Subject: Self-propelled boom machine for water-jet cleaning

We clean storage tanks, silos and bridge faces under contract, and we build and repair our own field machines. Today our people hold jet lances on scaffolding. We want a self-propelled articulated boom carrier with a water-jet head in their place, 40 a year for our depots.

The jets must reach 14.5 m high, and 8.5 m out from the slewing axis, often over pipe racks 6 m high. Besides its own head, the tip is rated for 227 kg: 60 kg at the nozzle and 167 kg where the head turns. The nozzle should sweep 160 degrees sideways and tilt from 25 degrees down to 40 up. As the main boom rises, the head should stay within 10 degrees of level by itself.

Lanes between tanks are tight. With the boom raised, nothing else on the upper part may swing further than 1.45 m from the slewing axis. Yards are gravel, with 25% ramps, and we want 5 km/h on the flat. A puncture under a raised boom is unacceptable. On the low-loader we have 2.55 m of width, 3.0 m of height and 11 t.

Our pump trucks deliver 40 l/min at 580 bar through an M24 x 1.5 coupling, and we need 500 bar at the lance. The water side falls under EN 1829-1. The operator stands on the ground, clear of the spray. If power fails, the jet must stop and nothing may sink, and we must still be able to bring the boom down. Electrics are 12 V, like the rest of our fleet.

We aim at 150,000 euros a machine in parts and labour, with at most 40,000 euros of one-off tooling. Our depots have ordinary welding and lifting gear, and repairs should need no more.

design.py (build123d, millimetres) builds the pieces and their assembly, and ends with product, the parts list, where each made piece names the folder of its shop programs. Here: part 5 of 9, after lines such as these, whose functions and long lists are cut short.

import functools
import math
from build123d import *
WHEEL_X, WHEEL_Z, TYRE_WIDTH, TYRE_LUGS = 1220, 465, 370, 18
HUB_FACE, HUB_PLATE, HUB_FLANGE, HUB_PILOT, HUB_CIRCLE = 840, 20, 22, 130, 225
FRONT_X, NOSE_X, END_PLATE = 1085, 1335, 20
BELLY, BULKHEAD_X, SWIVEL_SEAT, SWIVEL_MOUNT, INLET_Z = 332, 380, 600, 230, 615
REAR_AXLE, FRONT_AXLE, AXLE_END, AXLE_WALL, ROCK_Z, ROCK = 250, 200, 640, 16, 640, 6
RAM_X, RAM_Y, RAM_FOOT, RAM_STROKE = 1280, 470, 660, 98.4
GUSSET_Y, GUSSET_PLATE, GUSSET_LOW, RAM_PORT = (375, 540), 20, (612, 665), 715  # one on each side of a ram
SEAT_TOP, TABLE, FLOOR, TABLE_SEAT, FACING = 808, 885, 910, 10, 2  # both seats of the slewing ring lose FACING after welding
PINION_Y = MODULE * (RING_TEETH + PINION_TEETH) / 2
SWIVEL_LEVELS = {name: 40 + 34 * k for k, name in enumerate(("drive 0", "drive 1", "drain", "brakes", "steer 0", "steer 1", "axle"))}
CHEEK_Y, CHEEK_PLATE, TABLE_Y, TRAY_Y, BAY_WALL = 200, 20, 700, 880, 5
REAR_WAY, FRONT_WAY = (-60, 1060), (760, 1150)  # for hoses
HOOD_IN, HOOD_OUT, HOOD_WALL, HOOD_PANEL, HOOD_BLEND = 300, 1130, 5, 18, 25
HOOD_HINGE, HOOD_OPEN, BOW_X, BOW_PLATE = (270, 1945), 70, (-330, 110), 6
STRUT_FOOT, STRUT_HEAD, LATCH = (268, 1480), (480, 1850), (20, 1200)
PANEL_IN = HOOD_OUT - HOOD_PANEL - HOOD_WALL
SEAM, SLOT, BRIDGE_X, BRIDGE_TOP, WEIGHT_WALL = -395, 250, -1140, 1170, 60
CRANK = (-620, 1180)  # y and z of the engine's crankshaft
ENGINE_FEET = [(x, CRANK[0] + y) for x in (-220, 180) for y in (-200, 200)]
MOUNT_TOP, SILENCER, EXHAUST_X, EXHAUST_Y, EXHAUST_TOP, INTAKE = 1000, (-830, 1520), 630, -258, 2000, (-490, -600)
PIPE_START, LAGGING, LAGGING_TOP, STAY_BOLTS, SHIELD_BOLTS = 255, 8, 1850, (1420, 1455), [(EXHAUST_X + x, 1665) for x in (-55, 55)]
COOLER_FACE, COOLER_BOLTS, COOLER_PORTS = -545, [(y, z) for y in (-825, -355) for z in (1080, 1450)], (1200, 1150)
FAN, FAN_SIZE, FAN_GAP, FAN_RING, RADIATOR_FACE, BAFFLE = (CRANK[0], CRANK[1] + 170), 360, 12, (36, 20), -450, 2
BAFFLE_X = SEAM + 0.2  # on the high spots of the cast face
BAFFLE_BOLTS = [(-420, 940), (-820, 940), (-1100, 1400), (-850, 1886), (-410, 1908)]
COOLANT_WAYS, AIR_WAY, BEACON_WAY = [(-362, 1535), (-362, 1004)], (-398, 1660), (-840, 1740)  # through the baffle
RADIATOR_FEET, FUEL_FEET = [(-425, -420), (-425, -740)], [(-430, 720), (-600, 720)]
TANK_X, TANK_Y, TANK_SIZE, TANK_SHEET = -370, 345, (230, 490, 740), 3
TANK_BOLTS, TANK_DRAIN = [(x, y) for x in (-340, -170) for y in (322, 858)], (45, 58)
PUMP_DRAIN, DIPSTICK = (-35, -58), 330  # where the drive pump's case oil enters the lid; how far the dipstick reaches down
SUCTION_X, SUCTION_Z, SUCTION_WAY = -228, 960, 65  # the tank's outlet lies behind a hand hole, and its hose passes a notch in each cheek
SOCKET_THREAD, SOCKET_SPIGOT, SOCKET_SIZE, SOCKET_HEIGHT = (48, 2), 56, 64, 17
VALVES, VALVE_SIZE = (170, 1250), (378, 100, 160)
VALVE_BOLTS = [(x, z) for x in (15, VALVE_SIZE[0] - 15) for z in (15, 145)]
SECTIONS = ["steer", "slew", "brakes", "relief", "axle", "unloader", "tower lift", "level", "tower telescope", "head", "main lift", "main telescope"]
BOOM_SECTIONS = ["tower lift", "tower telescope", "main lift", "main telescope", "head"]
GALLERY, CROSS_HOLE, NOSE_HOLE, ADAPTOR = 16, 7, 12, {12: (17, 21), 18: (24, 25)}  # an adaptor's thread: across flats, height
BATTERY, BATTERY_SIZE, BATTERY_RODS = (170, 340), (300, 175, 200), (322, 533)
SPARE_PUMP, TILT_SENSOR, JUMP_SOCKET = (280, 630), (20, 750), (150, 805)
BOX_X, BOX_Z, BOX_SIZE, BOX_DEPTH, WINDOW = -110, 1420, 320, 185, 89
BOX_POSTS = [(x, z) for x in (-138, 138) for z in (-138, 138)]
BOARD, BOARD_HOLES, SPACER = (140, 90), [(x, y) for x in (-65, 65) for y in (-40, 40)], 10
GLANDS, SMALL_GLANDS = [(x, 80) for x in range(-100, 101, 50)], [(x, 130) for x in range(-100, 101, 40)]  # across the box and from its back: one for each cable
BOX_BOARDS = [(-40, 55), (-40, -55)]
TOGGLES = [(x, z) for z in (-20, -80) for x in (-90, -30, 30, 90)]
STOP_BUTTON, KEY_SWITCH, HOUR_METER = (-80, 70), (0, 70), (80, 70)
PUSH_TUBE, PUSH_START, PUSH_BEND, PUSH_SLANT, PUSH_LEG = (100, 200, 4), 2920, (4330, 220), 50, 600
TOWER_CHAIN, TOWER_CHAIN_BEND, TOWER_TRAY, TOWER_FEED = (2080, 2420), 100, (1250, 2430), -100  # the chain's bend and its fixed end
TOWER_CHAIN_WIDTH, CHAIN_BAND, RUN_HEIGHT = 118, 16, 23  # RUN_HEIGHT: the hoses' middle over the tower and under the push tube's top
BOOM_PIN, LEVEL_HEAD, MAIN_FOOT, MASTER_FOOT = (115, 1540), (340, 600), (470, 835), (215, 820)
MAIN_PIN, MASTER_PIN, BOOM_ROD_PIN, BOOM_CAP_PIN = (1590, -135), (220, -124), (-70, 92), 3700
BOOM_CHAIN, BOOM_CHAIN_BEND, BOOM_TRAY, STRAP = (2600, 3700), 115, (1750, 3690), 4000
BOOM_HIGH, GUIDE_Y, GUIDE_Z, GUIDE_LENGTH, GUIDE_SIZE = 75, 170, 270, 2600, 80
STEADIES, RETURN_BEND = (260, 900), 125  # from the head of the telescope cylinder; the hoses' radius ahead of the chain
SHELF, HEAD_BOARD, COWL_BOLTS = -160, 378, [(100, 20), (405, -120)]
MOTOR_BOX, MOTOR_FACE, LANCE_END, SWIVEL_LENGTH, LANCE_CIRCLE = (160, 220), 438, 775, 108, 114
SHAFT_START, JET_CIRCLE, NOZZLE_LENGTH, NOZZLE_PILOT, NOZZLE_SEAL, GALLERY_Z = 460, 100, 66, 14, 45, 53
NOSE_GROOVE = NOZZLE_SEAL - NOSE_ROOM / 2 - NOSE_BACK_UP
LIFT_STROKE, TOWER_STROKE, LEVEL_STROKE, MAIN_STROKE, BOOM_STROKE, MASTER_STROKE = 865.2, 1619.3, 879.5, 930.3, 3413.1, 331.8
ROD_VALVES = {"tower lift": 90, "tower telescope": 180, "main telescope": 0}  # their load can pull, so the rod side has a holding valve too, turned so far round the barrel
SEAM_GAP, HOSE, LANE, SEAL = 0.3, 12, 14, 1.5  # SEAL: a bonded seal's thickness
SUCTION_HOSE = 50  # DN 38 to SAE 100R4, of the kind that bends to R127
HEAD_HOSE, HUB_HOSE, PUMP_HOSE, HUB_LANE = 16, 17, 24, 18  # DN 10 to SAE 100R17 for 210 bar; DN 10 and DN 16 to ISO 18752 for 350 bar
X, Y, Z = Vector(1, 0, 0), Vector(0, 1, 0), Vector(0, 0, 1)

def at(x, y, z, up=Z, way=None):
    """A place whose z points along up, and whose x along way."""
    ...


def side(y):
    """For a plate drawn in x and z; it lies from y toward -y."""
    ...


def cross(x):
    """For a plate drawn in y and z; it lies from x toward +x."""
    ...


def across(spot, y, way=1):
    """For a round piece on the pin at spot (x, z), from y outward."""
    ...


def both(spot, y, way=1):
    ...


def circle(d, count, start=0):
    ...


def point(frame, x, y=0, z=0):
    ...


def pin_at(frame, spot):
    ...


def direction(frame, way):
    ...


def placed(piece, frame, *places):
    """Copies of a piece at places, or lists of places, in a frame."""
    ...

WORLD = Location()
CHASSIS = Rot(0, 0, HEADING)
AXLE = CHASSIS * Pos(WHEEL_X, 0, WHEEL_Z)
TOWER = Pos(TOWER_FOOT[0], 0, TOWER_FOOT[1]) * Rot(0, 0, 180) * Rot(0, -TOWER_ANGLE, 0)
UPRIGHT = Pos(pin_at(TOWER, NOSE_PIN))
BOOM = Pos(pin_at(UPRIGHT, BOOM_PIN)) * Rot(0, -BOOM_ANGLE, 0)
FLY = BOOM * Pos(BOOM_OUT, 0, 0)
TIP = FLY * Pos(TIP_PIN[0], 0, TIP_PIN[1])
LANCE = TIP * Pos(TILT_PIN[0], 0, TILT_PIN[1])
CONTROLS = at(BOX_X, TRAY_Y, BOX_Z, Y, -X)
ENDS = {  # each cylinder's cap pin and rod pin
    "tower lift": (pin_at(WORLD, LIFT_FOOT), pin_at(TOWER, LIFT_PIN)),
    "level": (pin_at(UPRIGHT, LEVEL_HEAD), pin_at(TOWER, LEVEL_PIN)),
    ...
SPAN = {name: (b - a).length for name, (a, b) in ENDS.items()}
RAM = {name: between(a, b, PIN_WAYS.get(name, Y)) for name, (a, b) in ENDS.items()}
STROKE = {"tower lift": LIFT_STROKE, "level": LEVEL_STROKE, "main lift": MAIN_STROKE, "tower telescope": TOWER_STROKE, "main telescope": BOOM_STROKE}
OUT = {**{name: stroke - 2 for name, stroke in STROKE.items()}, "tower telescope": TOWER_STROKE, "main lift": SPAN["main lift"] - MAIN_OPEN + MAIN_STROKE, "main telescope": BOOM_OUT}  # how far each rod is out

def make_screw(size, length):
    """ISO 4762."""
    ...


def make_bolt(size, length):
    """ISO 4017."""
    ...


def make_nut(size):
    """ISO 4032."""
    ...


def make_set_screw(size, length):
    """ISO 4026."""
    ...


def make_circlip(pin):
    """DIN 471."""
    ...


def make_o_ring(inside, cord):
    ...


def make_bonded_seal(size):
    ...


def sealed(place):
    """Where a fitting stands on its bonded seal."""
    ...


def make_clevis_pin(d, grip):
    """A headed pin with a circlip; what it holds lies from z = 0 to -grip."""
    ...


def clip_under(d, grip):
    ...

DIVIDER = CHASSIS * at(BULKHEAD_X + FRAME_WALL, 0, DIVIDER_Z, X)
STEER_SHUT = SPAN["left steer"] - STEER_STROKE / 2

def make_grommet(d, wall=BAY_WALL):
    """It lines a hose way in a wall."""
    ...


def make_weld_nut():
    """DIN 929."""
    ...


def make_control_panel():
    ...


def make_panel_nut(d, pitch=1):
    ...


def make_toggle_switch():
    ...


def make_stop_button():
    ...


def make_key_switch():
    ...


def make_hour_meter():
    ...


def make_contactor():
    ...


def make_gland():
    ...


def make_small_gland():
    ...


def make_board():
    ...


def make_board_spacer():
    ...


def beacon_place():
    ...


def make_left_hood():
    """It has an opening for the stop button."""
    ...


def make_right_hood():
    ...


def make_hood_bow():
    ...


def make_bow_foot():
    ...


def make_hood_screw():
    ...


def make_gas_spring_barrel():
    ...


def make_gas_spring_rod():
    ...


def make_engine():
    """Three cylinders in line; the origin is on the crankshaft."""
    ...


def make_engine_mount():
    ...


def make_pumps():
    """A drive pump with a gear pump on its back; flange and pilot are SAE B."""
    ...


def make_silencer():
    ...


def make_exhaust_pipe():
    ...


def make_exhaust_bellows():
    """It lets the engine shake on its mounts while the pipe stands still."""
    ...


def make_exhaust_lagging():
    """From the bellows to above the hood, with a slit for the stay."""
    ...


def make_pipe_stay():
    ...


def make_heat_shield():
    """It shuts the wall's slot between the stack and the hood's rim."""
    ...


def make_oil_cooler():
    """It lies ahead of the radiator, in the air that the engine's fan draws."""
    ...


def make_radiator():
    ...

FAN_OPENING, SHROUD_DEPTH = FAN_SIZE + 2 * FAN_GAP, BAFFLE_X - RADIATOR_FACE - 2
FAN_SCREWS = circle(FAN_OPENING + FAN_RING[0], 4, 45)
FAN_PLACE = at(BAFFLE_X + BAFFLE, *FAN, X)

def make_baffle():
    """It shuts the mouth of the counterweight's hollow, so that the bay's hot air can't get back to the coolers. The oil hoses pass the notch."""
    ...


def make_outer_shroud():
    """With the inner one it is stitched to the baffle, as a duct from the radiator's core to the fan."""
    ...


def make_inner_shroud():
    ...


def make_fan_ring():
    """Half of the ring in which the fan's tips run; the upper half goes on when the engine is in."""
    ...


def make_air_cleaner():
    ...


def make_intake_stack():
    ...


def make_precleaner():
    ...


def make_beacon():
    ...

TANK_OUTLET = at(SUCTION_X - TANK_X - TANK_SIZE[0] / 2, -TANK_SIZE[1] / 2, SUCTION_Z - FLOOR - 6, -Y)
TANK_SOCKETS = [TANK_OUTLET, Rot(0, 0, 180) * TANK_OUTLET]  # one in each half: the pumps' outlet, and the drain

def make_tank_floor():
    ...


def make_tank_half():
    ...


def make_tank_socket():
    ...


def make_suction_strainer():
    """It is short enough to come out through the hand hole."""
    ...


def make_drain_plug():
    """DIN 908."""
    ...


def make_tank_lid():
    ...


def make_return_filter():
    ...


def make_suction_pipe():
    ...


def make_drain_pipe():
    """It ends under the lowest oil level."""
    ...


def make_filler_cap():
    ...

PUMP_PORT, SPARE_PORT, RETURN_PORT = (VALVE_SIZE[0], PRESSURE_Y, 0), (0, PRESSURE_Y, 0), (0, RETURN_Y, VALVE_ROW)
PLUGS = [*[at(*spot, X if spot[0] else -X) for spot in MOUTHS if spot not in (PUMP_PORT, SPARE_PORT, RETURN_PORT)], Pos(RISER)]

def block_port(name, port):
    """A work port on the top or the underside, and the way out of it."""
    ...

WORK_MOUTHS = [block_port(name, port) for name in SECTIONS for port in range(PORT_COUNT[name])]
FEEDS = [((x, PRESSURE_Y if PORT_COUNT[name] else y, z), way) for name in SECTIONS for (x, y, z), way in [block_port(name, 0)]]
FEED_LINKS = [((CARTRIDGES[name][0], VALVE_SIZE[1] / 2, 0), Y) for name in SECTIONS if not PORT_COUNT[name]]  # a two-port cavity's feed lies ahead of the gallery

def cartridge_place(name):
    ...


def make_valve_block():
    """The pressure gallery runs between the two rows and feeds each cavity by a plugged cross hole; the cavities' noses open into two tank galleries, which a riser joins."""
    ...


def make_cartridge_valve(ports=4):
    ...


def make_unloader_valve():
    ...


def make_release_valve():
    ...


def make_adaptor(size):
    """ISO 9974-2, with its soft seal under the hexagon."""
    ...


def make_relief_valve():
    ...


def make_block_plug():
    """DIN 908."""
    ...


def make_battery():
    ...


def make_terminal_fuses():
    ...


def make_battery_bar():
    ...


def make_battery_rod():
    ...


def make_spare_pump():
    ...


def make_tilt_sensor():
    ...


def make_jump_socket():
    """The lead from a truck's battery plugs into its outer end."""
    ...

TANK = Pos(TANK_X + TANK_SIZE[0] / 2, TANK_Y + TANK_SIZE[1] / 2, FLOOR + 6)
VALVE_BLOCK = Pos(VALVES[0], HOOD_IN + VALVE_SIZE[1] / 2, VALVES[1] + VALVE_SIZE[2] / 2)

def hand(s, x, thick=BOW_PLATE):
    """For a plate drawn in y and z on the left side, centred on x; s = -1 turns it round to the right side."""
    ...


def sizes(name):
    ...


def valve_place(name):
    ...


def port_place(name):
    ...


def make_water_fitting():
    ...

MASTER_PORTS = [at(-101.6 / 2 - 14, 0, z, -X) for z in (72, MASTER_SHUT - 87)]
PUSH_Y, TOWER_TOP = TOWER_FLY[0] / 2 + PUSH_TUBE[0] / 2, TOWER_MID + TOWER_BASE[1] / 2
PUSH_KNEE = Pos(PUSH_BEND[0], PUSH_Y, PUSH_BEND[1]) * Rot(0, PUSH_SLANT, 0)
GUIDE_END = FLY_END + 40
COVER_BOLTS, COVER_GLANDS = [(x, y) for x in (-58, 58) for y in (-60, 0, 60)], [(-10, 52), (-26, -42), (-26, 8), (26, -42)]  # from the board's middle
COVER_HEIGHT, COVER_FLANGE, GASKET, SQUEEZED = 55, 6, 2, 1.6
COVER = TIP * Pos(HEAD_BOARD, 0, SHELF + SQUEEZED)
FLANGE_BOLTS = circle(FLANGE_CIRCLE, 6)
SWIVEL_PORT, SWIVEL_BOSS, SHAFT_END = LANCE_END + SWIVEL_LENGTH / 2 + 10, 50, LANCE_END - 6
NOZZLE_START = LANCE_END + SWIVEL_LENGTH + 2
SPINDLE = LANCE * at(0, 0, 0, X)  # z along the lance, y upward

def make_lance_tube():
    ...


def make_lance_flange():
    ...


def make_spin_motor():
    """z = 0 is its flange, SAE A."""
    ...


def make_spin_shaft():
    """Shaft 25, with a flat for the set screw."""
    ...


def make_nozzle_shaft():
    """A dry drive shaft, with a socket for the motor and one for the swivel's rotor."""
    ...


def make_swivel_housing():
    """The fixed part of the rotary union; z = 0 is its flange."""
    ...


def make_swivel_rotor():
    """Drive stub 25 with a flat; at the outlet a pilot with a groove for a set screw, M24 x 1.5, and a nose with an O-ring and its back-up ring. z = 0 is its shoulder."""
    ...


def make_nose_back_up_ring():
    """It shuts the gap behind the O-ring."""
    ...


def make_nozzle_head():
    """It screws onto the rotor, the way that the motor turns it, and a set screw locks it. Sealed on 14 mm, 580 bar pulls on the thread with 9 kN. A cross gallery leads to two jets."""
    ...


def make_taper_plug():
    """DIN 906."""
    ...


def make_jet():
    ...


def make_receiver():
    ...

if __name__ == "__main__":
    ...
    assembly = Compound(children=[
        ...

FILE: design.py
        SPINDLE * Pos(0, 0, MOTOR_FACE + 12) * make_lance_tube(),  # Lance tube-1
        SPINDLE * Pos(0, 0, LANCE_END - 15) * make_lance_flange(),  # Lance flange-1
        SPINDLE * Pos(0, 0, MOTOR_FACE) * make_spin_motor(),  # Spin motor-1
        SPINDLE * Pos(0, 0, MOTOR_FACE) * make_spin_shaft(),  # Spin shaft-1
        *placed(make_screw(12, 30), SPINDLE, [at(x, 0, MOTOR_FACE - 16, -Z) for x in (-53, 53)]),  # Screw M12x30
        SPINDLE * Pos(0, 0, SHAFT_START) * make_nozzle_shaft(),  # Nozzle shaft-1
        SPINDLE * at(0, 21, SHAFT_START + 18, Y) * make_set_screw(8, 10),  # Set screw M8x10-1
        SPINDLE * Pos(0, 0, LANCE_END) * make_swivel_housing(),  # Swivel housing-1
        SPINDLE * Pos(0, 0, NOZZLE_START) * make_swivel_rotor(),  # Swivel rotor-1
        SPINDLE * at(0, 21, SHAFT_END - 18, Y) * make_set_screw(8, 10),  # Set screw M8x10-2
        *placed(make_screw(8, 30), SPINDLE, [Pos(x, y, LANCE_END + 15) for x, y in circle(LANCE_CIRCLE, 4, 45)]),  # Screw M8x30
        SPINDLE * at(0, -SWIVEL_BOSS, SWIVEL_PORT, -Y) * make_bonded_seal(14),  # Bonded seal-6
        SPINDLE * sealed(at(0, -SWIVEL_BOSS, SWIVEL_PORT, -Y)) * make_water_fitting(),  # Water fitting-2
        SPINDLE * Pos(0, 0, NOZZLE_START + NOSE_GROOVE) * make_nose_back_up_ring(),  # Back-up ring 14-1
        SPINDLE * Pos(0, 0, NOZZLE_START + NOZZLE_SEAL) * make_o_ring(10.5, 2),  # O-ring 10.5x2-1
        SPINDLE * Pos(0, 0, NOZZLE_START) * make_nozzle_head(),  # Nozzle head-1
        SPINDLE * at(0, 22, NOZZLE_START + NOZZLE_PILOT / 2, Y) * make_set_screw(8, 10),  # Set screw M8x10-3
        *placed(make_bonded_seal(10), SPINDLE * Pos(0, 0, NOZZLE_START), [Pos(s * JET_CIRCLE / 2, 0, NOZZLE_LENGTH) for s in (1, -1)]),  # Bonded seal M10
        *placed(make_jet(), SPINDLE * Pos(0, 0, NOZZLE_START), [Pos(s * JET_CIRCLE / 2, 0, NOZZLE_LENGTH + SEAL) for s in (1, -1)]),  # Jet
        *placed(make_taper_plug(), SPINDLE * Pos(0, 0, NOZZLE_START), [at(70 * s, 0, GALLERY_Z, X * s) for s in (1, -1)]),  # Taper plug
        LANCE * Pos(MOTOR_FACE - 35, 0, MOTOR_BOX[1] / 2) * make_receiver(),  # Receiver-1
        *placed(make_screw(10, 30), LANCE, [at(x, MOTOR_BOX[1] / 2 + 12, z, Y) for x, z in FLANGE_BOLTS]),  # Screw M10x30
        *placed(make_grommet(130), WORLD, both(REAR_WAY, HOOD_IN - BAY_WALL)),  # Grommet 130
        *placed(make_grommet(140), WORLD, both(FRONT_WAY, HOOD_IN - BAY_WALL)),  # Grommet 140
        WORLD * make_radiator(),  # Radiator-1
        WORLD * make_oil_cooler(),  # Oil cooler-1
        *placed(make_bolt(8, 20), WORLD, [at(COOLER_FACE - 4, y, z, -X) for y, z in COOLER_BOLTS]),  # Bolt M8x20
        WORLD * make_air_cleaner(),  # Air cleaner-1
        *placed(make_bolt(8, 20), WORLD, [Pos(-490, y, 1566) for y in (-780, -470)]),  # Bolt M8x20
        *placed(make_bolt(10, 25), WORLD, [Pos(x, y, FLOOR + WEIGHT_WALL + 6) for x, y in RADIATOR_FEET]),  # Bolt M10x25
        Pos(*INTAKE, 1740) * make_intake_stack(),  # Intake stack-1
        Pos(*INTAKE, 2120) * make_precleaner(),  # Precleaner-1
        beacon_place() * make_beacon(),  # Beacon-1
        cross(BAFFLE_X) * make_baffle(),  # Baffle-1
        cross(BAFFLE_X - SHROUD_DEPTH) * make_outer_shroud(),  # Outer shroud-1
        cross(BAFFLE_X - SHROUD_DEPTH) * make_inner_shroud(),  # Inner shroud-1
        *placed(make_weld_nut(), FAN_PLACE, [at(x, y, -BAFFLE, -Z) for x, y in FAN_SCREWS]),  # Weld nut
        *placed(make_grommet(46, BAFFLE), WORLD, [at(BAFFLE_X, y, z, X) for y, z in COOLANT_WAYS]),  # Grommet 46
        at(BAFFLE_X, *AIR_WAY, X) * make_grommet(56, BAFFLE),  # Grommet 56-1
        at(BAFFLE_X, *BEACON_WAY, X) * make_grommet(17, BAFFLE),  # Grommet 17-1
        *placed(make_bolt(8, 16), WORLD, [at(BAFFLE_X + BAFFLE, y, z, X) for y, z in BAFFLE_BOLTS]),  # Bolt M8x16
        *placed(make_fan_ring(), FAN_PLACE, Rot(0, 0, 180), Location()),  # Fan ring
        *placed(make_screw(8, 30), FAN_PLACE, [Pos(x, y, FAN_RING[1]) for x, y in FAN_SCREWS]),  # Screw M8x30
        *placed(make_engine_mount(), WORLD, [Pos(x, y, FLOOR) for x, y in ENGINE_FEET]),  # Engine mount
        Pos(0, *CRANK) * make_engine(),  # Engine-1
        Pos(350, *CRANK) * make_pumps(),  # Pumps-1
        *placed(make_screw(12, 40), WORLD, [at(366, CRANK[0] + y, CRANK[1], X) for y in (-73, 73)]),  # Screw M12x40
        Pos(0, *SILENCER) * make_silencer(),  # Silencer-1
        at(95, *SILENCER, X) * make_exhaust_bellows(),  # Exhaust bellows-1
        WORLD * make_exhaust_pipe(),  # Exhaust pipe-1
        cross(EXHAUST_X - 20) * make_pipe_stay(),  # Pipe stay-1
        WORLD * make_exhaust_lagging(),  # Exhaust lagging-1
        *placed(make_bolt(10, 25), WORLD, [Pos(x, SILENCER[0], SILENCER[1] - 87) for x in (-185, 95)]),  # Bolt M10x25
        *placed(make_nut(12), WORLD, [Pos(x, y, MOUNT_TOP + 14) for x, y in ENGINE_FEET]),  # Nut M12
        side(BAY_WALL + 2 - HOOD_IN) * make_heat_shield(),  # Heat shield-1
        *placed(make_bolt(8, 16), WORLD, [across(spot, -HOOD_IN, -1) for spot in SHIELD_BOLTS]),  # Bolt M8x16
        *placed(make_bolt(8, 20), WORLD, [across((EXHAUST_X, z), -HOOD_IN - 5, -1) for z in STAY_BOLTS]),  # Bolt M8x20
        *placed(make_nut(8), WORLD, [across(spot, BAY_WALL + 2 - HOOD_IN) for spot in SHIELD_BOLTS], [across((EXHAUST_X, z), BAY_WALL - HOOD_IN) for z in STAY_BOLTS]),  # Nut M8
        Pos(0, 0, FLOOR) * make_tank_floor(),  # Tank floor-1
        *placed(make_tank_half(), TANK, Location(), Rot(0, 0, 180)),  # Tank half
        TANK * Pos(0, 0, TANK_SIZE[2]) * make_tank_lid(),  # Tank lid-1
        *placed(make_tank_socket(), TANK, TANK_SOCKETS),  # Tank socket
        TANK * TANK_SOCKETS[0] * Pos(0, 0, SOCKET_HEIGHT) * make_suction_strainer(),  # Suction strainer-1
        TANK * TANK_SOCKETS[1] * Pos(0, 0, SOCKET_HEIGHT) * make_drain_plug(),  # Drain plug-1
        *placed(make_bolt(10, 16), WORLD, [Pos(x, y, FLOOR + 6) for x, y in TANK_BOLTS]),  # Bolt M10x16
        TANK * Pos(45, -150, TANK_SIZE[2] + 6) * make_return_filter(),  # Return filter-1
        TANK * Pos(45, 0, TANK_SIZE[2] + 6) * make_suction_pipe(),  # Suction pipe-1
        TANK * Pos(*PUMP_DRAIN, TANK_SIZE[2] + 6) * make_drain_pipe(),  # Drain pipe-1
        TANK * Pos(45, 130, TANK_SIZE[2] + 6) * make_filler_cap(),  # Filler cap-1
        TANK * Pos(*TANK_DRAIN, TANK_SIZE[2] + 6) * make_adaptor(18),  # Adaptor M18-1
        VALVE_BLOCK * make_valve_block(),  # Valve block-1
        *placed(make_block_plug(), VALVE_BLOCK, PLUGS),  # Block plug
        *placed(make_taper_plug(), VALVE_BLOCK, [at(*spot, way) for spot, way in FEEDS + FEED_LINKS]),  # Taper plug
        *placed(make_cartridge_valve(), VALVE_BLOCK, [cartridge_place(name) for name in ("steer", "slew")]),  # Cartridge valve
        *placed(make_cartridge_valve(), VALVE_BLOCK, [cartridge_place(name) for name in BOOM_SECTIONS]),  # Boom valve
        VALVE_BLOCK * cartridge_place("level") * make_cartridge_valve(3),  # Level valve-1
        *placed(make_release_valve(), VALVE_BLOCK, [cartridge_place(name) for name in ("brakes", "axle")]),  # Release valve
        VALVE_BLOCK * cartridge_place("unloader") * make_unloader_valve(),  # Unloader valve-1
        VALVE_BLOCK * cartridge_place("relief") * make_relief_valve(),  # Relief valve-1
        *placed(make_adaptor(12), VALVE_BLOCK, [at(*spot, way) for spot, way in WORK_MOUTHS]),  # Adaptor M12
        *placed(make_adaptor(18), VALVE_BLOCK, [at(*spot, X if spot[0] else -X) for spot in (PUMP_PORT, SPARE_PORT, RETURN_PORT)]),  # Adaptor M18
        *placed(make_screw(8, 120), VALVE_BLOCK, [at(x, VALVE_SIZE[1] / 2, z - VALVE_SIZE[2] / 2, Y) for x, z in VALVE_BOLTS]),  # Screw M8x120
        *placed(make_nut(8), VALVE_BLOCK, [at(x, -VALVE_SIZE[1] / 2 - BAY_WALL, z - VALVE_SIZE[2] / 2, -Y) for x, z in VALVE_BOLTS]),  # Nut M8
        Pos(*BATTERY, FLOOR) * make_battery(),  # Battery-1
        Pos(BATTERY[0] + 30, BATTERY[1] + 30, FLOOR + BATTERY_SIZE[2] + 2) * make_terminal_fuses(),  # Terminal fuses-1
        *placed(make_battery_rod(), WORLD, [Pos(BATTERY[0] + BATTERY_SIZE[0] / 2, y, FLOOR + 222) for y in BATTERY_RODS]),  # Battery rod
        Pos(BATTERY[0] + BATTERY_SIZE[0] / 2, 0, FLOOR + BATTERY_SIZE[2]) * make_battery_bar(),  # Battery bar-1
        *placed(make_nut(8), WORLD, [Pos(BATTERY[0] + BATTERY_SIZE[0] / 2, y, FLOOR + BATTERY_SIZE[2] + 5) for y in BATTERY_RODS]),  # Nut M8
        Pos(*SPARE_PUMP, FLOOR) * make_spare_pump(),  # Spare pump-1
        *placed(make_screw(8, 20), WORLD, [Pos(SPARE_PUMP[0] + x, SPARE_PUMP[1] + 50, FLOOR + 6) for x in (-60, 60)]),  # Screw M8x20
        Pos(*TILT_SENSOR, FLOOR) * make_tilt_sensor(),  # Tilt sensor-1
        *placed(make_screw(6, 16), WORLD, [Pos(TILT_SENSOR[0] + x, TILT_SENSOR[1], FLOOR + 4) for x in (-40, 40)]),  # Screw M6x16
        Pos(*JUMP_SOCKET, FLOOR) * make_jump_socket(),  # Jump socket-1
        *placed(make_screw(6, 16), WORLD, [Pos(JUMP_SOCKET[0] + x, JUMP_SOCKET[1], FLOOR + 4) for x in (-46, 46)]),  # Screw M6x16
        *placed(make_board_spacer(), CONTROLS, [p * Pos(x, y, 0) for p in [Pos(x, z, 0) for x, z in BOX_BOARDS] for x, y in BOARD_HOLES]),  # Board spacer
        *placed(make_board(), CONTROLS, [p * Pos(0, 0, SPACER) for p in [Pos(x, z, 0) for x, z in BOX_BOARDS]]),  # Driver board
        *placed(make_screw(3, 6), CONTROLS, [p * Pos(x, y, SPACER + 1.6) for p in [Pos(x, z, 0) for x, z in BOX_BOARDS] for x, y in BOARD_HOLES]),  # Screw M3x6
        CONTROLS * Pos(95, 0, 0) * make_contactor(),  # Contactor-1
        *placed(make_screw(5, 8), CONTROLS, [Pos(95, y, 3) for y in (-30, 30)]),  # Screw M5x8
        *placed(make_gland(), CONTROLS, [at(x, -BOX_SIZE / 2, deep, -Y) for x, deep in GLANDS]),  # Gland
        *placed(make_panel_nut(20, 1.5), CONTROLS, [at(x, 3 - BOX_SIZE / 2, deep, Y) for x, deep in GLANDS]),  # Gland nut
        *placed(make_small_gland(), CONTROLS, [at(x, -BOX_SIZE / 2, deep, -Y) for x, deep in SMALL_GLANDS]),  # Small gland
        *placed(make_panel_nut(12, 1.5), CONTROLS, [at(x, 3 - BOX_SIZE / 2, deep, Y) for x, deep in SMALL_GLANDS]),  # Small gland nut
        CONTROLS * Pos(0, 0, BOX_DEPTH) * make_control_panel(),  # Control panel-1
        *placed(make_toggle_switch(), CONTROLS, [Pos(x, z, BOX_DEPTH + 3) for x, z in TOGGLES]),  # Toggle switch
        CONTROLS * Pos(*STOP_BUTTON, BOX_DEPTH + 3) * make_stop_button(),  # Stop button-1
        CONTROLS * Pos(*KEY_SWITCH, BOX_DEPTH + 3) * make_key_switch(),  # Key switch-1
        CONTROLS * Pos(*HOUR_METER, BOX_DEPTH + 3) * make_hour_meter(),  # Hour meter-1
        *placed(make_panel_nut(12), CONTROLS, [at(x, z, BOX_DEPTH, -Z) for x, z in TOGGLES]),  # Panel nut M12
        *placed(make_panel_nut(22), CONTROLS, [at(x, z, BOX_DEPTH, -Z) for x, z in (STOP_BUTTON, KEY_SWITCH, HOUR_METER)]),  # Panel nut M22
        *placed(make_screw(6, 12), CONTROLS, [Pos(x, z, BOX_DEPTH + 3) for x, z in BOX_POSTS]),  # Screw M6x12
        WORLD * make_left_hood(),  # Left hood-1
        hand(1, BOW_X[0]) * make_hood_bow(),  # Hood bow-1
        Pos(BOW_X[0], 0, 0) * side(PANEL_IN - 0.2) * make_bow_foot(),  # Bow foot-1
        hand(1, BOW_X[1]) * make_hood_bow(),  # Hood bow-2
        Pos(BOW_X[1], 0, 0) * side(PANEL_IN - 0.2) * make_bow_foot(),  # Bow foot-2
        RAM["left strut"] * make_gas_spring_barrel(),  # Gas spring barrel-1
        RAM["left strut"] * Pos(0, 0, SPAN["left strut"]) * make_gas_spring_rod(),  # Gas spring rod-1
        at(BOW_X[1] - 3, 1 * STRUT_HEAD[0], STRUT_HEAD[1], -X) * make_clevis_pin(12, 17),  # Clevis pin 12x17-1
        at(BOW_X[1] - 3, 1 * STRUT_HEAD[0], STRUT_HEAD[1], -X) * clip_under(12, 17) * make_circlip(12),  # Circlip 12-1
        at(LATCH[0], 1 * (HOOD_OUT - HOOD_PANEL), LATCH[1], Y * 1) * make_hood_screw(),  # Hood screw-1
        *placed(make_clevis_pin(12, 12.5), WORLD, at(BOW_X[0] + 3, 1 * HOOD_HINGE[0], HOOD_HINGE[1], X), at(BOW_X[1] - 3, 1 * HOOD_HINGE[0], HOOD_HINGE[1], -X)),  # Clevis pin 12x12.5
        *placed(make_circlip(12), WORLD, at(BOW_X[0] + 3, 1 * HOOD_HINGE[0], HOOD_HINGE[1], X) * clip_under(12, 12.5), at(BOW_X[1] - 3, 1 * HOOD_HINGE[0], HOOD_HINGE[1], -X) * clip_under(12, 12.5)),  # Circlip 12
        at(BOW_X[1] - 3, 1 * STRUT_FOOT[0], STRUT_FOOT[1], -X) * make_clevis_pin(12, 17),  # Clevis pin 12x17-2
        at(BOW_X[1] - 3, 1 * STRUT_FOOT[0], STRUT_FOOT[1], -X) * clip_under(12, 17) * make_circlip(12),  # Circlip 12-4
        WORLD * make_right_hood(),  # Right hood-1
        hand(-1, BOW_X[0]) * make_hood_bow(),  # Hood bow-3
        Pos(BOW_X[0], 0, 0) * side(3.2 - PANEL_IN) * make_bow_foot(),  # Bow foot-3
        hand(-1, BOW_X[1]) * make_hood_bow(),  # Hood bow-4

        Pos(BOW_X[1], 0, 0) * side(3.2 - PANEL_IN) * make_bow_foot(),  # Bow foot-4
        RAM["right strut"] * make_gas_spring_barrel(),  # Gas spring barrel-2
        RAM["right strut"] * Pos(0, 0, SPAN["right strut"]) * make_gas_spring_rod(),  # Gas spring rod-2
        at(BOW_X[1] - 3, -1 * STRUT_HEAD[0], STRUT_HEAD[1], -X) * make_clevis_pin(12, 17),  # Clevis pin 12x17-3
        at(BOW_X[1] - 3, -1 * STRUT_HEAD[0], STRUT_HEAD[1], -X) * clip_under(12, 17) * make_circlip(12),  # Circlip 12-5
        at(LATCH[0], -1 * (HOOD_OUT - HOOD_PANEL), LATCH[1], Y * -1) * make_hood_screw(),  # Hood screw-2
        *placed(make_clevis_pin(12, 12.5), WORLD, at(BOW_X[0] + 3, -1 * HOOD_HINGE[0], HOOD_HINGE[1], X), at(BOW_X[1] - 3, -1 * HOOD_HINGE[0], HOOD_HINGE[1], -X)),  # Clevis pin 12x12.5
        *placed(make_circlip(12), WORLD, at(BOW_X[0] + 3, -1 * HOOD_HINGE[0], HOOD_HINGE[1], X) * clip_under(12, 12.5), at(BOW_X[1] - 3, -1 * HOOD_HINGE[0], HOOD_HINGE[1], -X) * clip_under(12, 12.5)),  # Circlip 12
        at(BOW_X[1] - 3, -1 * STRUT_FOOT[0], STRUT_FOOT[1], -X) * make_clevis_pin(12, 17),  # Clevis pin 12x17-4
        at(BOW_X[1] - 3, -1 * STRUT_FOOT[0], STRUT_FOOT[1], -X) * clip_under(12, 17) * make_circlip(12),  # Circlip 12-8
    ])

    def run(name, first, last):
        return [f"{name}-{k}" for k in range(first, last + 1)]

    def hinge(name, on, moves, where, axis, span=None, **more):
        return {"name": name, "type": "hinge", "on": on, "moves": moves, "at": where, "axis": axis, **({"range": span} if span else {}), **more}

    def slide(name, on, moves, where, axis, span, **more):
        return {"name": name, "type": "slide", "on": on, "moves": moves, "at": where, "axis": axis, "range": span, **more}

    def linked(name, on, axis=Y, **more):
        """The two joints of a cylinder that is pinned at both ends."""
        a, b = ENDS[name]
        return [hinge(f"{name} cap", on, f"{name} barrel", a, axis), {"name": f"{name} stroke", "type": "slide", "on": f"{name} barrel", "moves": f"{name} rod", "at": a, "axis": (b - a).normalized(), **more}]

    def drive(joint, by, rated, speed, brake=True):
        return {"joint": joint, "by": by, "rated": rated, "peak": rated, "speed": speed, "brake": brake}

    def travel(name):
        return [-OUT[name], STROKE[name] - OUT[name]]

    def raised(angle):
        """The stroke that raises the main boom by an angle."""
        return (pin_at(BOOM * Rot(0, -angle, 0), MAIN_PIN) - ENDS["main lift"][0]).length - SPAN["main lift"]

    FORWARD, LEFT = direction(CHASSIS, X), direction(CHASSIS, Y)
    TOWER_UP, DRAWN_IN = {"tower lift stroke": 0, "level stroke": 0}, {"tower telescope": -TOWER_STROKE}
    WHEEL_NAMES = ["front left wheel", "front right wheel", "rear left wheel", "rear right wheel"]

    def stop(body, frame, spot, heading):
        """A point on a hose's way."""
        return [body, point(frame, *spot), direction(frame, Vector(heading).normalized())]

    def bundle(lane, stations):
        """The way of one lane (across, up) through stations: body, frame, spot, heading, up."""
        places = [(body, frame * at(*spot, Vector(heading).cross(Vector(up).cross(Vector(heading))).normalized(), Vector(heading).normalized())) for body, frame, spot, heading, up in stations]
        return [stop(body, place, (0, *lane), X) for body, place in places]

    def lanes(count):
        """Two rows; the third pair from the end is the head's."""
        return [(LANE * (k // 2 - (count / 2 - 1) / 2), (HEAD_HOSE if k // 2 == count / 2 - 3 else LANE) * (k % 2 - 0.5)) for k in range(count)]

    def line(*through, d=HOSE, finish="black rubber"):
        return {"d": d, "finish": finish, "through": list(through)}

    def table(spot, heading):
        return stop("turntable", WORLD, spot, heading)

    def work_port(section, port):
        """From a work port of the valve block, outward."""
        spot, way = block_port(section, port)
        return stop("turntable", VALVE_BLOCK, Vector(spot) + way * ADAPTOR[12][1], way)

    def block_end(spot, way):
        """At the adaptor in an end of the valve block."""
        return stop("turntable", VALVE_BLOCK, Vector(spot) + (X if spot[0] else -X) * ADAPTOR[18][1], way)

    def cylinder_port(name, body, port, s):
        """Into the valve or fitting on the cap side (0) or the rod side (1) of a boom cylinder, along the barrel from the side s."""
        high, half = (15, 9) if port and name not in ROD_VALVES else (27, 16)
        return stop(body, RAM[name], point(sealed(port_place(name) if port else valve_place(name)), 0, 0, high) + Z * s * half, Z * -s)

    def pilot(name, body, s):
        """The rod side's line opens the holding valve on the cap (s = -1), and the cap side's line that on the rod side (1)."""
        (high, half), turn, x = (27, 16) if name in ROD_VALVES else (15, 9), ROD_VALVES.get(name, 0), sizes(name)["barrel"] / 2 + 7.5
        start, end = sealed(port_place(name)), sealed(valve_place(name))
        way = [stop(body, RAM[name] * Rot(0, 0, turn - a), (x, 26 * s, start.position.Z - 300 - 3 * a), -Z) for a in range(0, turn + 1, 30)]
        return line(stop(body, RAM[name] * start, (half * s, 0, high), X * s), stop(body, RAM[name] * Rot(0, 0, turn), (x, 26 * s, start.position.Z - 130), -Z), *way,
                    stop(body, RAM[name], (x, 26 * s, end.position.Z + 150), -Z), stop(body, RAM[name], end.position + Vector(27, 44 * s, 28), -Z), stop(body, RAM[name] * end, (16 * s, 0, 27), -X * s), d=6)

    def slave_valve(port, spot, heading):
        """At a holding valve of the slave cylinder: x runs across the cylinder, y back along it."""
        return stop("slave barrel", RAM["slave"] * sealed(MASTER_PORTS[port]), spot, heading)

    def head_gland(k, way):
        """From a socket of the head's board through a gland of its cover: way = 1 leads out, -1 in."""
        socket = [(63, 15), (-38, 35), (20, 35), (-50, -35)][k]
        return [plug(2, socket, -way, "tip"), *[stop("tip", COVER, (*COVER_GLANDS[k], COVER_HEIGHT + z), Z * way) for z in (-10, 26)]][::way]

    def stock_port(name, outside, port, shut, way=1):
        """Into a port of a catalogue cylinder; way = -1 leads out of it."""
        return stop(f"{name} barrel", RAM[name], (-outside / 2 - 14, 0, shut - 85 if port else 72), X * way)

    def gland(spot):
        """Out of the control box."""
        return [stop("turntable", CONTROLS, (spot[0], y - BOX_SIZE / 2, spot[1]), -Y) for y in (20, -24)]

    def plug(k, spot, way=1, body="turntable"):
        """Into a socket on a driver board: 0 and 1 are in the control box, 2 is in the head."""
        frame = TIP * Pos(HEAD_BOARD, 0, SHELF) * Rot(0, 0, 90) if k == 2 else CONTROLS * Pos(*BOX_BOARDS[k], 0)
        return stop(body, frame, (*spot, SPACER + 12), -Z * way)

    LOWER_RUN, UPPER_RUN, PUSH_RUN = TOWER_TOP + RUN_HEIGHT, TOWER_TOP + RUN_HEIGHT + 2 * TOWER_CHAIN_BEND, PUSH_BEND[1] + PUSH_TUBE[1] / 2 - RUN_HEIGHT
    LEG, CHANNEL_Y = TOWER * PUSH_KNEE, (CHEEK_Y + CHEEK_PLATE + HOOD_IN - BAY_WALL) / 2  # between the left cheek and the bay's wall
    TOWER_LOOP = [("tower", TOWER, (TOWER_CHAIN[1], PUSH_Y, LOWER_RUN), -X, Z), ("tower", TOWER, (TOWER_CHAIN[0], PUSH_Y, LOWER_RUN), -X, Z),
                  ("tower fly", TOWER, (TOWER_CHAIN[0], PUSH_Y, UPPER_RUN), X, -Z), ("tower fly", TOWER, (PUSH_START, PUSH_Y, PUSH_RUN), X, -Z)]
    UP_THE_TOWER = [
        ("turntable", WORLD, (FRONT_WAY[0], HOOD_IN + 60, FRONT_WAY[1] - 10), -Y, Z), ("turntable", WORLD, (FRONT_WAY[0] - 10, CHANNEL_Y, FRONT_WAY[1] + 110), Z, Y),
        ("turntable", WORLD, (FRONT_WAY[0] - 20, CHANNEL_Y, 1500), Z, Y), ("tower", TOWER, (330, -CHANNEL_Y, -10), X, -Y),  # behind the foot pin, so that lowering the tower slackens them
        ("tower", TOWER, (750, -185, 10), (1, 0.1, 0.15), -Y), ("tower", TOWER, (1000, -172, 100), (1, 0.2, 0.2), (0, -1, 1)),
        ("tower", TOWER, (1300, TOWER_FEED, LOWER_RUN), X, Z), ("tower", TOWER, (TOWER_CHAIN[1], TOWER_FEED, LOWER_RUN), X, Z),
        ("tower", TOWER, (TOWER_CHAIN[1] + (PUSH_Y - TOWER_FEED) / 2, (PUSH_Y + TOWER_FEED) / 2, LOWER_RUN), Y, Z), *TOWER_LOOP,
        ("tower fly", TOWER, (PUSH_BEND[0] - 110, PUSH_Y, PUSH_BEND[1] + 40), X, -Z), ("tower fly", LEG, (130, 0, 40), X, -Z), ("tower fly", LEG, (PUSH_LEG, 0, 40), X, -Z)]
    INTO_THE_UPRIGHT = [("tower fly", TOWER, (4940, 130, -335), (1, -0.5, -0.45), -Z), ("tower fly", TOWER, (5180, 40, -455), (1, -0.1, -0.5), -Z), ("upright", UPRIGHT, (70, 0, 230), (-0.3, 0, 1), -X)]
    UP_THE_UPRIGHT = [("upright", UPRIGHT, (8, 60, 700), Z, -X), ("upright", UPRIGHT, (8, 90, 1010), Z, -X)]
    BOOM_LOOP = [("boom", BOOM, (BOOM_CHAIN[1], GUIDE_Y, GUIDE_Z - 2 * BOOM_CHAIN_BEND), -X, Z), ("boom", BOOM, (BOOM_CHAIN[0], GUIDE_Y, GUIDE_Z - 2 * BOOM_CHAIN_BEND), -X, Z),
                 ("boom fly", BOOM, (BOOM_CHAIN[0], GUIDE_Y, GUIDE_Z), X, -Z), ("boom fly", FLY, (GUIDE_END - GUIDE_LENGTH, GUIDE_Y, GUIDE_Z), X, -Z)]
    RETURN = BOOM * Pos(BOOM_CHAIN[1], GUIDE_Y, GUIDE_Z - 2 * BOOM_CHAIN_BEND) * Rot(25, 0, 0)
    ALONG_THE_BOOM = [  # behind and over the pivot, so that raising the boom slackens them; then under the tray, and round a return bend into the chain
        ("upright", UPRIGHT, (8, 135, 1290), Z, -X), ("upright", UPRIGHT, (-35, 140, BOOM_PIN[1]), Z, -X), ("boom", BOOM, (10, 140, 165), X, Z), ("boom", BOOM, (560, 150, 0), X, Z),
        ("boom", BOOM, (BOOM_CHAIN[1] - 1000, GUIDE_Y + 30, 0), X, Z), ("boom", BOOM, (BOOM_CHAIN[1] - 500, GUIDE_Y + 125, 20), (1, 0.25, 0.2), Z),
        ("boom", RETURN, (0, 2 * RETURN_BEND, 0), X, Z), ("boom", RETURN, (RETURN_BEND, RETURN_BEND, 0), -Y, Z),
        *BOOM_LOOP, ("boom fly", FLY, (GUIDE_END, GUIDE_Y, GUIDE_Z), X, -Z)]
    TOWER_LANES, BOOM_LANES = lanes(12), lanes(8)

    def to_upright(k):
        return bundle(TOWER_LANES[k], UP_THE_TOWER + INTO_THE_UPRIGHT)

    def to_tip(k):
        return bundle(TOWER_LANES[k + 4], UP_THE_TOWER + INTO_THE_UPRIGHT + UP_THE_UPRIGHT) + bundle(BOOM_LANES[k], ALONG_THE_BOOM)

    def from_block(section, port):
        """Forward from the valve block, to the hose way in the bay's wall."""
        k = SECTIONS.index(section)
        return [work_port(section, port), table((650, 420 + LANE * port, 1110 + 5 * k if k % 2 == 0 else 1450 + 6 * k), (1, 0, 0 if k % 2 == 0 else -0.8))]

    def to_swivel(lane, s):
        """Through the rear hose way on the side s, down into the swivel."""
        x, z = REAR_WAY[0] + lane, REAR_WAY[1] - 10
        return [table((x, s * HOOD_IN, z), -Y * s), table((x, s * CHEEK_Y, z - 8), (0, -s, -0.4)), table((lane, s * 20, TABLE + 50), (0, -s, -1))]

    def under_the_tower(x, z):
        """From the left hose way to the right one, along the floor, below the lowered lift cylinder."""
        way = [table((REAR_WAY[0] + (x + 100) / 2, s * CHEEK_Y, REAR_WAY[1] + z - 12), (0, -1, -0.4 * s)) for s in (1, -1)]
        return [way[0], table((x, 0, FLOOR + 45), -Y), way[1]]

    def cooler_hose(port):
        """From the left hose way to the oil cooler: its inlet (0) or its outlet (1)."""
        x, z = REAR_WAY[0] + 15 - 35 * port, REAR_WAY[1] + 42 - 38 * port
        return [table((x, HOOD_IN, z), -Y), table((x, CHEEK_Y, z - 12), (-0.2, -1, -0.4)), table((-110 - 100 * port, 0, FLOOR + 40), -Y), table((x, -CHEEK_Y, z - 12), (0.2, -1, 0.4)), table((x, -HOOD_IN, z), -Y),
                table((x - 95, -395, z + 30), (-1, 0, 0.3)), table((-420, -324, COOLER_PORTS[port]), -X), table((COOLER_FACE - 22, -324, COOLER_PORTS[port]), -X)]

    def backward(stops):
        return [[body, spot, -heading] for body, spot, heading in reversed(stops)]

    def chassis(spot, heading):
        return stop("chassis", CHASSIS, spot, heading)

    def from_swivel(port, way, y, z):
        """From a port of the swivel through the bulkhead ahead (way = 1) or behind (-1)."""
        s, high = math.copysign(1, y), SWIVEL_SEAT + SWIVEL_LEVELS[port]
        return [chassis((85 * way, s * 6, high), X * way), chassis((240 * way, y - s * 75, (high + z) / 2 + 30), (0.6 * way, s * 0.6, (z - high) / 200)), chassis((BULKHEAD_X * way, y, z), X * way)]

    def divider(spot, heading):
        return stop("chassis", DIVIDER, spot, heading)

    def forward(port, s, column, row):
        """From the swivel, or from the flow divider, through the front plate."""
        y, z = s * (176 + HUB_LANE * column), HUB_LANE * row
        start = [divider((50 * s, 30, 90), Z)] if port == "drive 0" else from_swivel(port, 1, y + s * 30, 500 + z)
        return [*start, chassis((FRONT_X, y, 690 + z), X)]

    def rearward(port, s, column, row):
        """Likewise, into the rear axle and along it."""
        y, z = s * (170 + HUB_LANE * column), WHEEL_Z + HUB_LANE * (row - 0.5)
        start = [divider((90 * s, -45, 60), X * s), *[chassis((x, y, z), -X) for x in (BULKHEAD_X, -BULKHEAD_X)]] if port == "drive 0" else from_swivel(port, -1, y, z)
        return [*start, chassis((REAR_AXLE / 2 - WHEEL_X, s * HUB_LANE * (column + 0.5), z), -X), *[chassis((HUB_LANE * column - WHEEL_X, s * v, z), Y * s) for v in (150, HUB_FACE - 170)]]

    HUB_LINES = [("drive 0", 0, 0, HUB_HOSE), ("drive 1", 1, 0, HUB_HOSE), ("drain", 0, 1, HOSE), ("brakes", 1, 1, HOSE)]

    def over_the_tip(y):
        """A bight beside the fly pays out as the head tips down."""
        return [stop("boom fly", TIP, (-440, 135 + y / 4, 40), (1, 0, -0.2)), stop("boom fly", TIP, (-270, 110 + y / 4, 150), (1, -0.6, 0.5)), stop("tip", TIP, (-110, y, 110), X), stop("tip", TIP, (110, y, 80), (1, 0, -0.8))]

    def from_manifold(x, s):
        """Up from the head's manifold, over the cheek, and down inside the cowl."""
        return [stop("tip", TIP, (x, s * 58, SHELF + 50), Z), stop("tip", TIP, (x + 12, s * 92, 190 - 0.6 * x), Y * s), stop("tip", TIP, (x + 40, s * 126, -90), -Z), stop("tip", TIP, (x + 70, s * 126, -270), (0.4, 0, -1))]

    TO_THE_ENGINE = [table((-260, 860, 1060), -Y), table((-125, 830, 1000), -Y), table((-125, 380, 1020), -Y),
                     table((REAR_WAY[0] - 30, HOOD_IN, REAR_WAY[1] - 35), -Y), *under_the_tower(-160, -35), table((REAR_WAY[0] - 30, -HOOD_IN, REAR_WAY[1] - 35), -Y), table((-150, -380, 1250), Z), table((-150, -440, 1640), (0, -1, 1)), table((-150, CRANK[0] + 30, CRANK[1] + 425), -Z)]
    TO_THE_TOWER = [table((100, 940, 1100), X), table((560, 600, 1120), (1, -1, 0))]

    # Oil: the drive pump (345 bar) feeds the four hubs through the swivel and the flow divider; the gear pump (207 bar, 40 l/min), or the emergency pump, feeds the valve block and the head's manifold.
    #   Valve block: the sections named in SECTIONS. The controller sets the unloader just above what the working functions need (about 80 bar, 5 kW, for the nozzle alone); without current
    #     it lets the pump's oil back. The relief valve limits the pressure. All the block's return oil passes the cooler, which sheds the whole 13.8 kW at 46 K.
    #   The gear pump and the drive pump's charge pump draw through one DN 38 hose from the foot of the tank, the emergency pump through the pipe in its lid.
    #     The drive pump's case drains straight into the tank through a DN 16 hose, so the cooler and the filter put no pressure on its shaft seal.
    #   Steering and slew have closed centres. The four boom sections and the head's vent both work ports in neutral, so no pilot pressure is trapped,
    #     and the holding valves and the manifold's reliefs can discharge.
    #   Every boom cylinder has a holding valve on its cap; the tower lift, whose load pulls above about 52 degrees (77 kN, 42 bar at most), and the telescopes have one on the rod side too.
    #   The brake and axle valves vent their lines without current, so the brakes close and the rams' check valves lock the axle.
    #   The axle is freed only to drive with the slew sensor over its target, the tower down and drawn in, and the boom's limit switches pressed; in every other pose it stays locked.
    #   The slew section gets current only with the tower at 70 degrees or more, unless open ground is selected on the radio control.
    #   The level section fills or bleeds the level cylinder's cap side through the trim valve, behind the holding valve, until the upright's sensor reads plumb. The load drives the oil out,
    #     and the rod side breathes through the tower lift's vented centre, so it works with the tower at rest. At 3 degrees the booms stop until it has.
    #   Manifold: rotator, lance tilt, nozzle spin, and the trim of the circuit in which the master cylinder drives the slave. Two reliefs guard those lines, and two holding valves sit on the slave.
    #     The rotator and the lance tilt each have two holding valves (250 bar) in their housings, so they stay put when a spool leaks or a hose bursts.
    #   The oil hoses on the booms bend to R75 (EN 857), the head's two to R65 and the water hose to R100; the chains bend them to R92 and R107 at the least.
    # Water, 40 l/min from a ground unit, 580 bar at the inlet and 500 at the lance: inlet on the chassis with strainer and safety valve (640 bar), centre swivel, boom hose, dump valve,
    #   hanging loop, rotary union, two jets of 1.2 mm. Every wetted part is rated 700 bar or more.
    # 12 V from the battery (95 Ah) and the alternator (60 A). The turntable is the return for the engine, by its earth strap; every harness has its own return core to the battery:
    #   starter, 300 A, straight from the battery; emergency pump, 125 A, through the 200 A terminal fuse; each has its relay, closed by a toggle of its own;
    #   jump socket, 350 A, on the emergency pump's live stud and its return: a truck feeds the pump directly, and the battery and the control rail back through the 200 A fuse;
    #   control rail, through the 30 A terminal fuse: key switch and stop button hold the contactor in, which feeds the three driver boards, the beacon (0.5 A) and the engine's fuel solenoid,
    #     so a stop ends the engine and drops every valve, and brakes and holding valves close; its coil's diode keeps it open if the battery is reversed;
    #   boards 1 and 2, each with its 12 A fuse: the eighteen coils in use on the valve block and the drive pump's two (1.7 A each); each reads three toggles;
    #   board 3, 12 A fuse, by the boom harness: the manifold's seven coils, the level cylinder's trim valve, and the dump valve, which opens without current; it reads the two limit switches;
    #   the CAN bus runs from the tilt sensor through the three boards to the radio receiver, with the slew, tower and upright sensors on the way.
    CABLES = [
        *[line(*bundle((s * (TOWER_CHAIN_WIDTH - CHAIN_BAND) / 2, 0), TOWER_LOOP), d=CHAIN_BAND, finish="black plastic") for s in (1, -1)],
        *[line(*bundle((s * (GUIDE_SIZE / 2 + 2), 0), BOOM_LOOP), d=CHAIN_BAND, finish="black plastic") for s in (1, -1)],
        # tank, pumps and valve block
        line(stop("turntable", TANK * TANK_OUTLET, (0, 0, SOCKET_HEIGHT + 12), Z), table((SUCTION_X - 2, 170, FLOOR + 28), (-0.1, -1, 0)), table((SUCTION_X - 18, 0, FLOOR + 27), -Y),
             table((SUCTION_X - 2, -165, FLOOR + 28), (0, -1, 0.1)), table((SUCTION_X, -207, FLOOR + 32), (0.1, -1, 0.1)), table((-85, -363, 985), (1, -0.2, 0)),
             table((180, -348, 945), (1, -0.2, -0.2)), table((420, -485, 943), (1, -1, 0)), table((600, CRANK[0], CRANK[1] - 55), Z), d=SUCTION_HOSE),
        line(table((650, CRANK[0], CRANK[1]), X), table((715, -480, 1170), Y), table((FRONT_WAY[0] - 35, -HOOD_IN, FRONT_WAY[1] - 35), Y), table((FRONT_WAY[0] - 35, HOOD_IN, FRONT_WAY[1] - 35), Y), block_end(PUMP_PORT, -X), d=16),
        line(block_end(RETURN_PORT, -X), table((10, 365, 1230), (-0.3, 0.1, -1)), *cooler_hose(0), d=19),
        line(*backward(cooler_hose(1)), table((-80, 365, 1200), Z), table((-50, 400, 1600), (0, 0.2, 1)), stop("turntable", TANK, (92, -150, TANK_SIZE[2] + 70), -X), d=19),
        line(stop("turntable", TANK, (*PUMP_DRAIN, TANK_SIZE[2] + 46), Z), table((-200, 545, 1785), (1, 0, -0.1)), table((-108, 525, 1700), (0.1, 0, -1)), table((-110, 398, 1202), (-0.2, -0.3, -1)),
             table((REAR_WAY[0] - 25, HOOD_IN, REAR_WAY[1] + 34), (0.5, -1, 0)), table((REAR_WAY[0] - 24, CHEEK_Y, REAR_WAY[1] + 22), (-0.2, -1, -0.2)), table((-128, 0, FLOOR + 25), -Y),
             table((REAR_WAY[0] - 15, -CHEEK_Y, REAR_WAY[1] + 22), (0.3, -1, 0.2)), table((REAR_WAY[0] - 4, -HOOD_IN, REAR_WAY[1] + 20), (0, -1, -0.2)),
             table((70, -400, 1140), (1, 0.2, 0.5)), table((285, -380, 1280), (1, 0.1, -0.1)), table((400, CRANK[0] + 58, CRANK[1] + 50), -Y), d=PUMP_HOSE),
        line(table((SPARE_PUMP[0] + 80, SPARE_PUMP[1] - 15, FLOOR + 105), Z), table((170, 580, 1220), (-1, -0.6, 0.3)), table((85, 430, 1290), -Y), block_end(SPARE_PORT, X)),
        line(stop("turntable", TANK, (67, 0, TANK_SIZE[2] + 26), X), table((-45, 640, 1585), (0.3, 0.2, -1)), table((200, 740, 1040), (1, 0, -0.5)), table((SPARE_PUMP[0] + 80, SPARE_PUMP[1] + 25, FLOOR + 60), -Y), d=16),
        # the engine's fuel and its return, coolant and air
        *[line(table((-405, 350, 1010 + LANE * k), X), table((-360, 325, 1010 + LANE * k), X), table((-160, 325, 1010 + LANE * k), X), table((REAR_WAY[0] - 42, HOOD_IN, REAR_WAY[1] + 12 * k), -Y), *under_the_tower(-185, 12 * k),
               table((REAR_WAY[0] - 42, -HOOD_IN, REAR_WAY[1] + 12 * k), -Y), table((-60, CRANK[0] + 215, CRANK[1] + 60 + 60 * k), -Y), d=8) for k in (0, 1)],
        line(*[table((x, *COOLANT_WAYS[0]), X) for x in (RADIATOR_FACE, SEAM + 10)], table((-265, CRANK[0] + 100, CRANK[1] + 345), -Y), d=35),
        line(*[table((x, *COOLANT_WAYS[1]), X) for x in (RADIATOR_FACE, SEAM + 10)], table((-285, -375, 1095), (0.3, -0.3, 1)), table((-260, CRANK[0] + 135, CRANK[1]), -Y), d=35),
        line(table((INTAKE[0], -490, 1650), Y), *[table((SEAM + x, *AIR_WAY), X) for x in (-4, 10)], table((-190, -440, 1630), (1, -0.6, -0.6)), table((-130, CRANK[0] + 125, CRANK[1] + 335), -Z), d=45),
        # drive, steering, brakes and axle lockout, down to the swivel
        *[line(table((420 + 50 * k, CRANK[0] + 58, CRANK[1] - 30), Y), table((290, -380 + 26 * k, 1110), -X), table((75, -430 + 26 * k, 1050), -X), *to_swivel(4 + 26 * k, -1), d=PUMP_HOSE) for k in (0, 1)],
        *[line(work_port(*port), table((150, 330 + LANE * k, 1160), (-1, 0, -0.3)), table((40, 330 + LANE * k, 1060), -X), *to_swivel(24 - 16 * k, 1))
          for k, port in enumerate((("steer", 1), ("steer", 0), ("brakes", 0), ("axle", 0)))],
        # the wheel motors' case drain, from the swivel straight into the tank
        line(stop("turntable", TANK, (*TANK_DRAIN, TANK_SIZE[2] + 6 + ADAPTOR[18][1]), Z), table((-135, 640, 1760), X), table((-60, 590, 1640), (0, -0.4, -1)), table((-60, 400, 1120), (0, -0.2, -1)),
             table((REAR_WAY[0], HOOD_IN, REAR_WAY[1] - 38), -Y), table((REAR_WAY[0], CHEEK_Y, REAR_WAY[1] - 44), (0, -1, -0.2)), table((-36, 0, TABLE + 50), (0.2, -0.6, -1)), d=16),
        # on from the swivel: two drive lines, one of them through the flow divider, a case drain and a brake line to each hub
        line(chassis((85, 0, SWIVEL_SEAT + SWIVEL_LEVELS["drive 0"]), X), chassis((BULKHEAD_X - 10, -195, 565), X), divider((-90, 35, 60), X), d=PUMP_HOSE),
        *[line(*forward(port, s, column, row), stop("axle", AXLE, (1 + HUB_LANE * row, s * (241 + HUB_LANE * column), FRONT_AXLE / 2), -Z), stop("axle", AXLE, (1 + HUB_LANE * row, s * 420, HUB_LANE * (column - 0.5)), Y * s),
               stop(f"{hand} knuckle", AXLE, (1 + HUB_LANE * row, s * (HUB_FACE - 170), HUB_LANE * (column - 0.5)), Y * s), d=d) for hand, s in (("left", 1), ("right", -1)) for port, column, row, d in HUB_LINES],
        *[line(*rearward(port, s, column, row), d=d) for s in (1, -1) for port, column, row, d in HUB_LINES],
        # the steer cylinders are crossed: each line feeds the cap end of one and the rod end of the other
        *[line(*forward(f"steer {port if s > 0 else 1 - port}", s, port, -1), stop("axle", AXLE, (125, s * (285 + 20 * port), 116), X), stop("axle", AXLE, (165, s * (200 + 270 * port), 70), (0, s * (port - 0.5), -0.5)),
               stock_port(f"{hand} steer", 76, port, STEER_SHUT)) for hand, s in (("left", 1), ("right", -1)) for port in (0, 1)],
        *[line(*forward("axle", s, 2, 0), *[chassis((RAM_X, s * y, RAM_PORT), Y * s) for y in (GUSSET_Y[0] - 10, RAM_Y - 55)], d=8) for s in (1, -1)],
        # slew motor, pilot lines and tower lift cylinder
        *[pilot(name, body, s) for name, body in (*((name, f"{name} barrel") for name in ("tower lift", "level", "main lift")), ("tower telescope", "tower fly"), ("main telescope", "boom fly"))
          for s in ((-1, 1) if name in ROD_VALVES else (-1,))],
        *[line(work_port("slew", port), table((110, 470 + 30 * port, 1520), -X), table((20 - 40 * port, PINION_Y + 58, FLOOR + 360), -Z)) for port in (0, 1)],
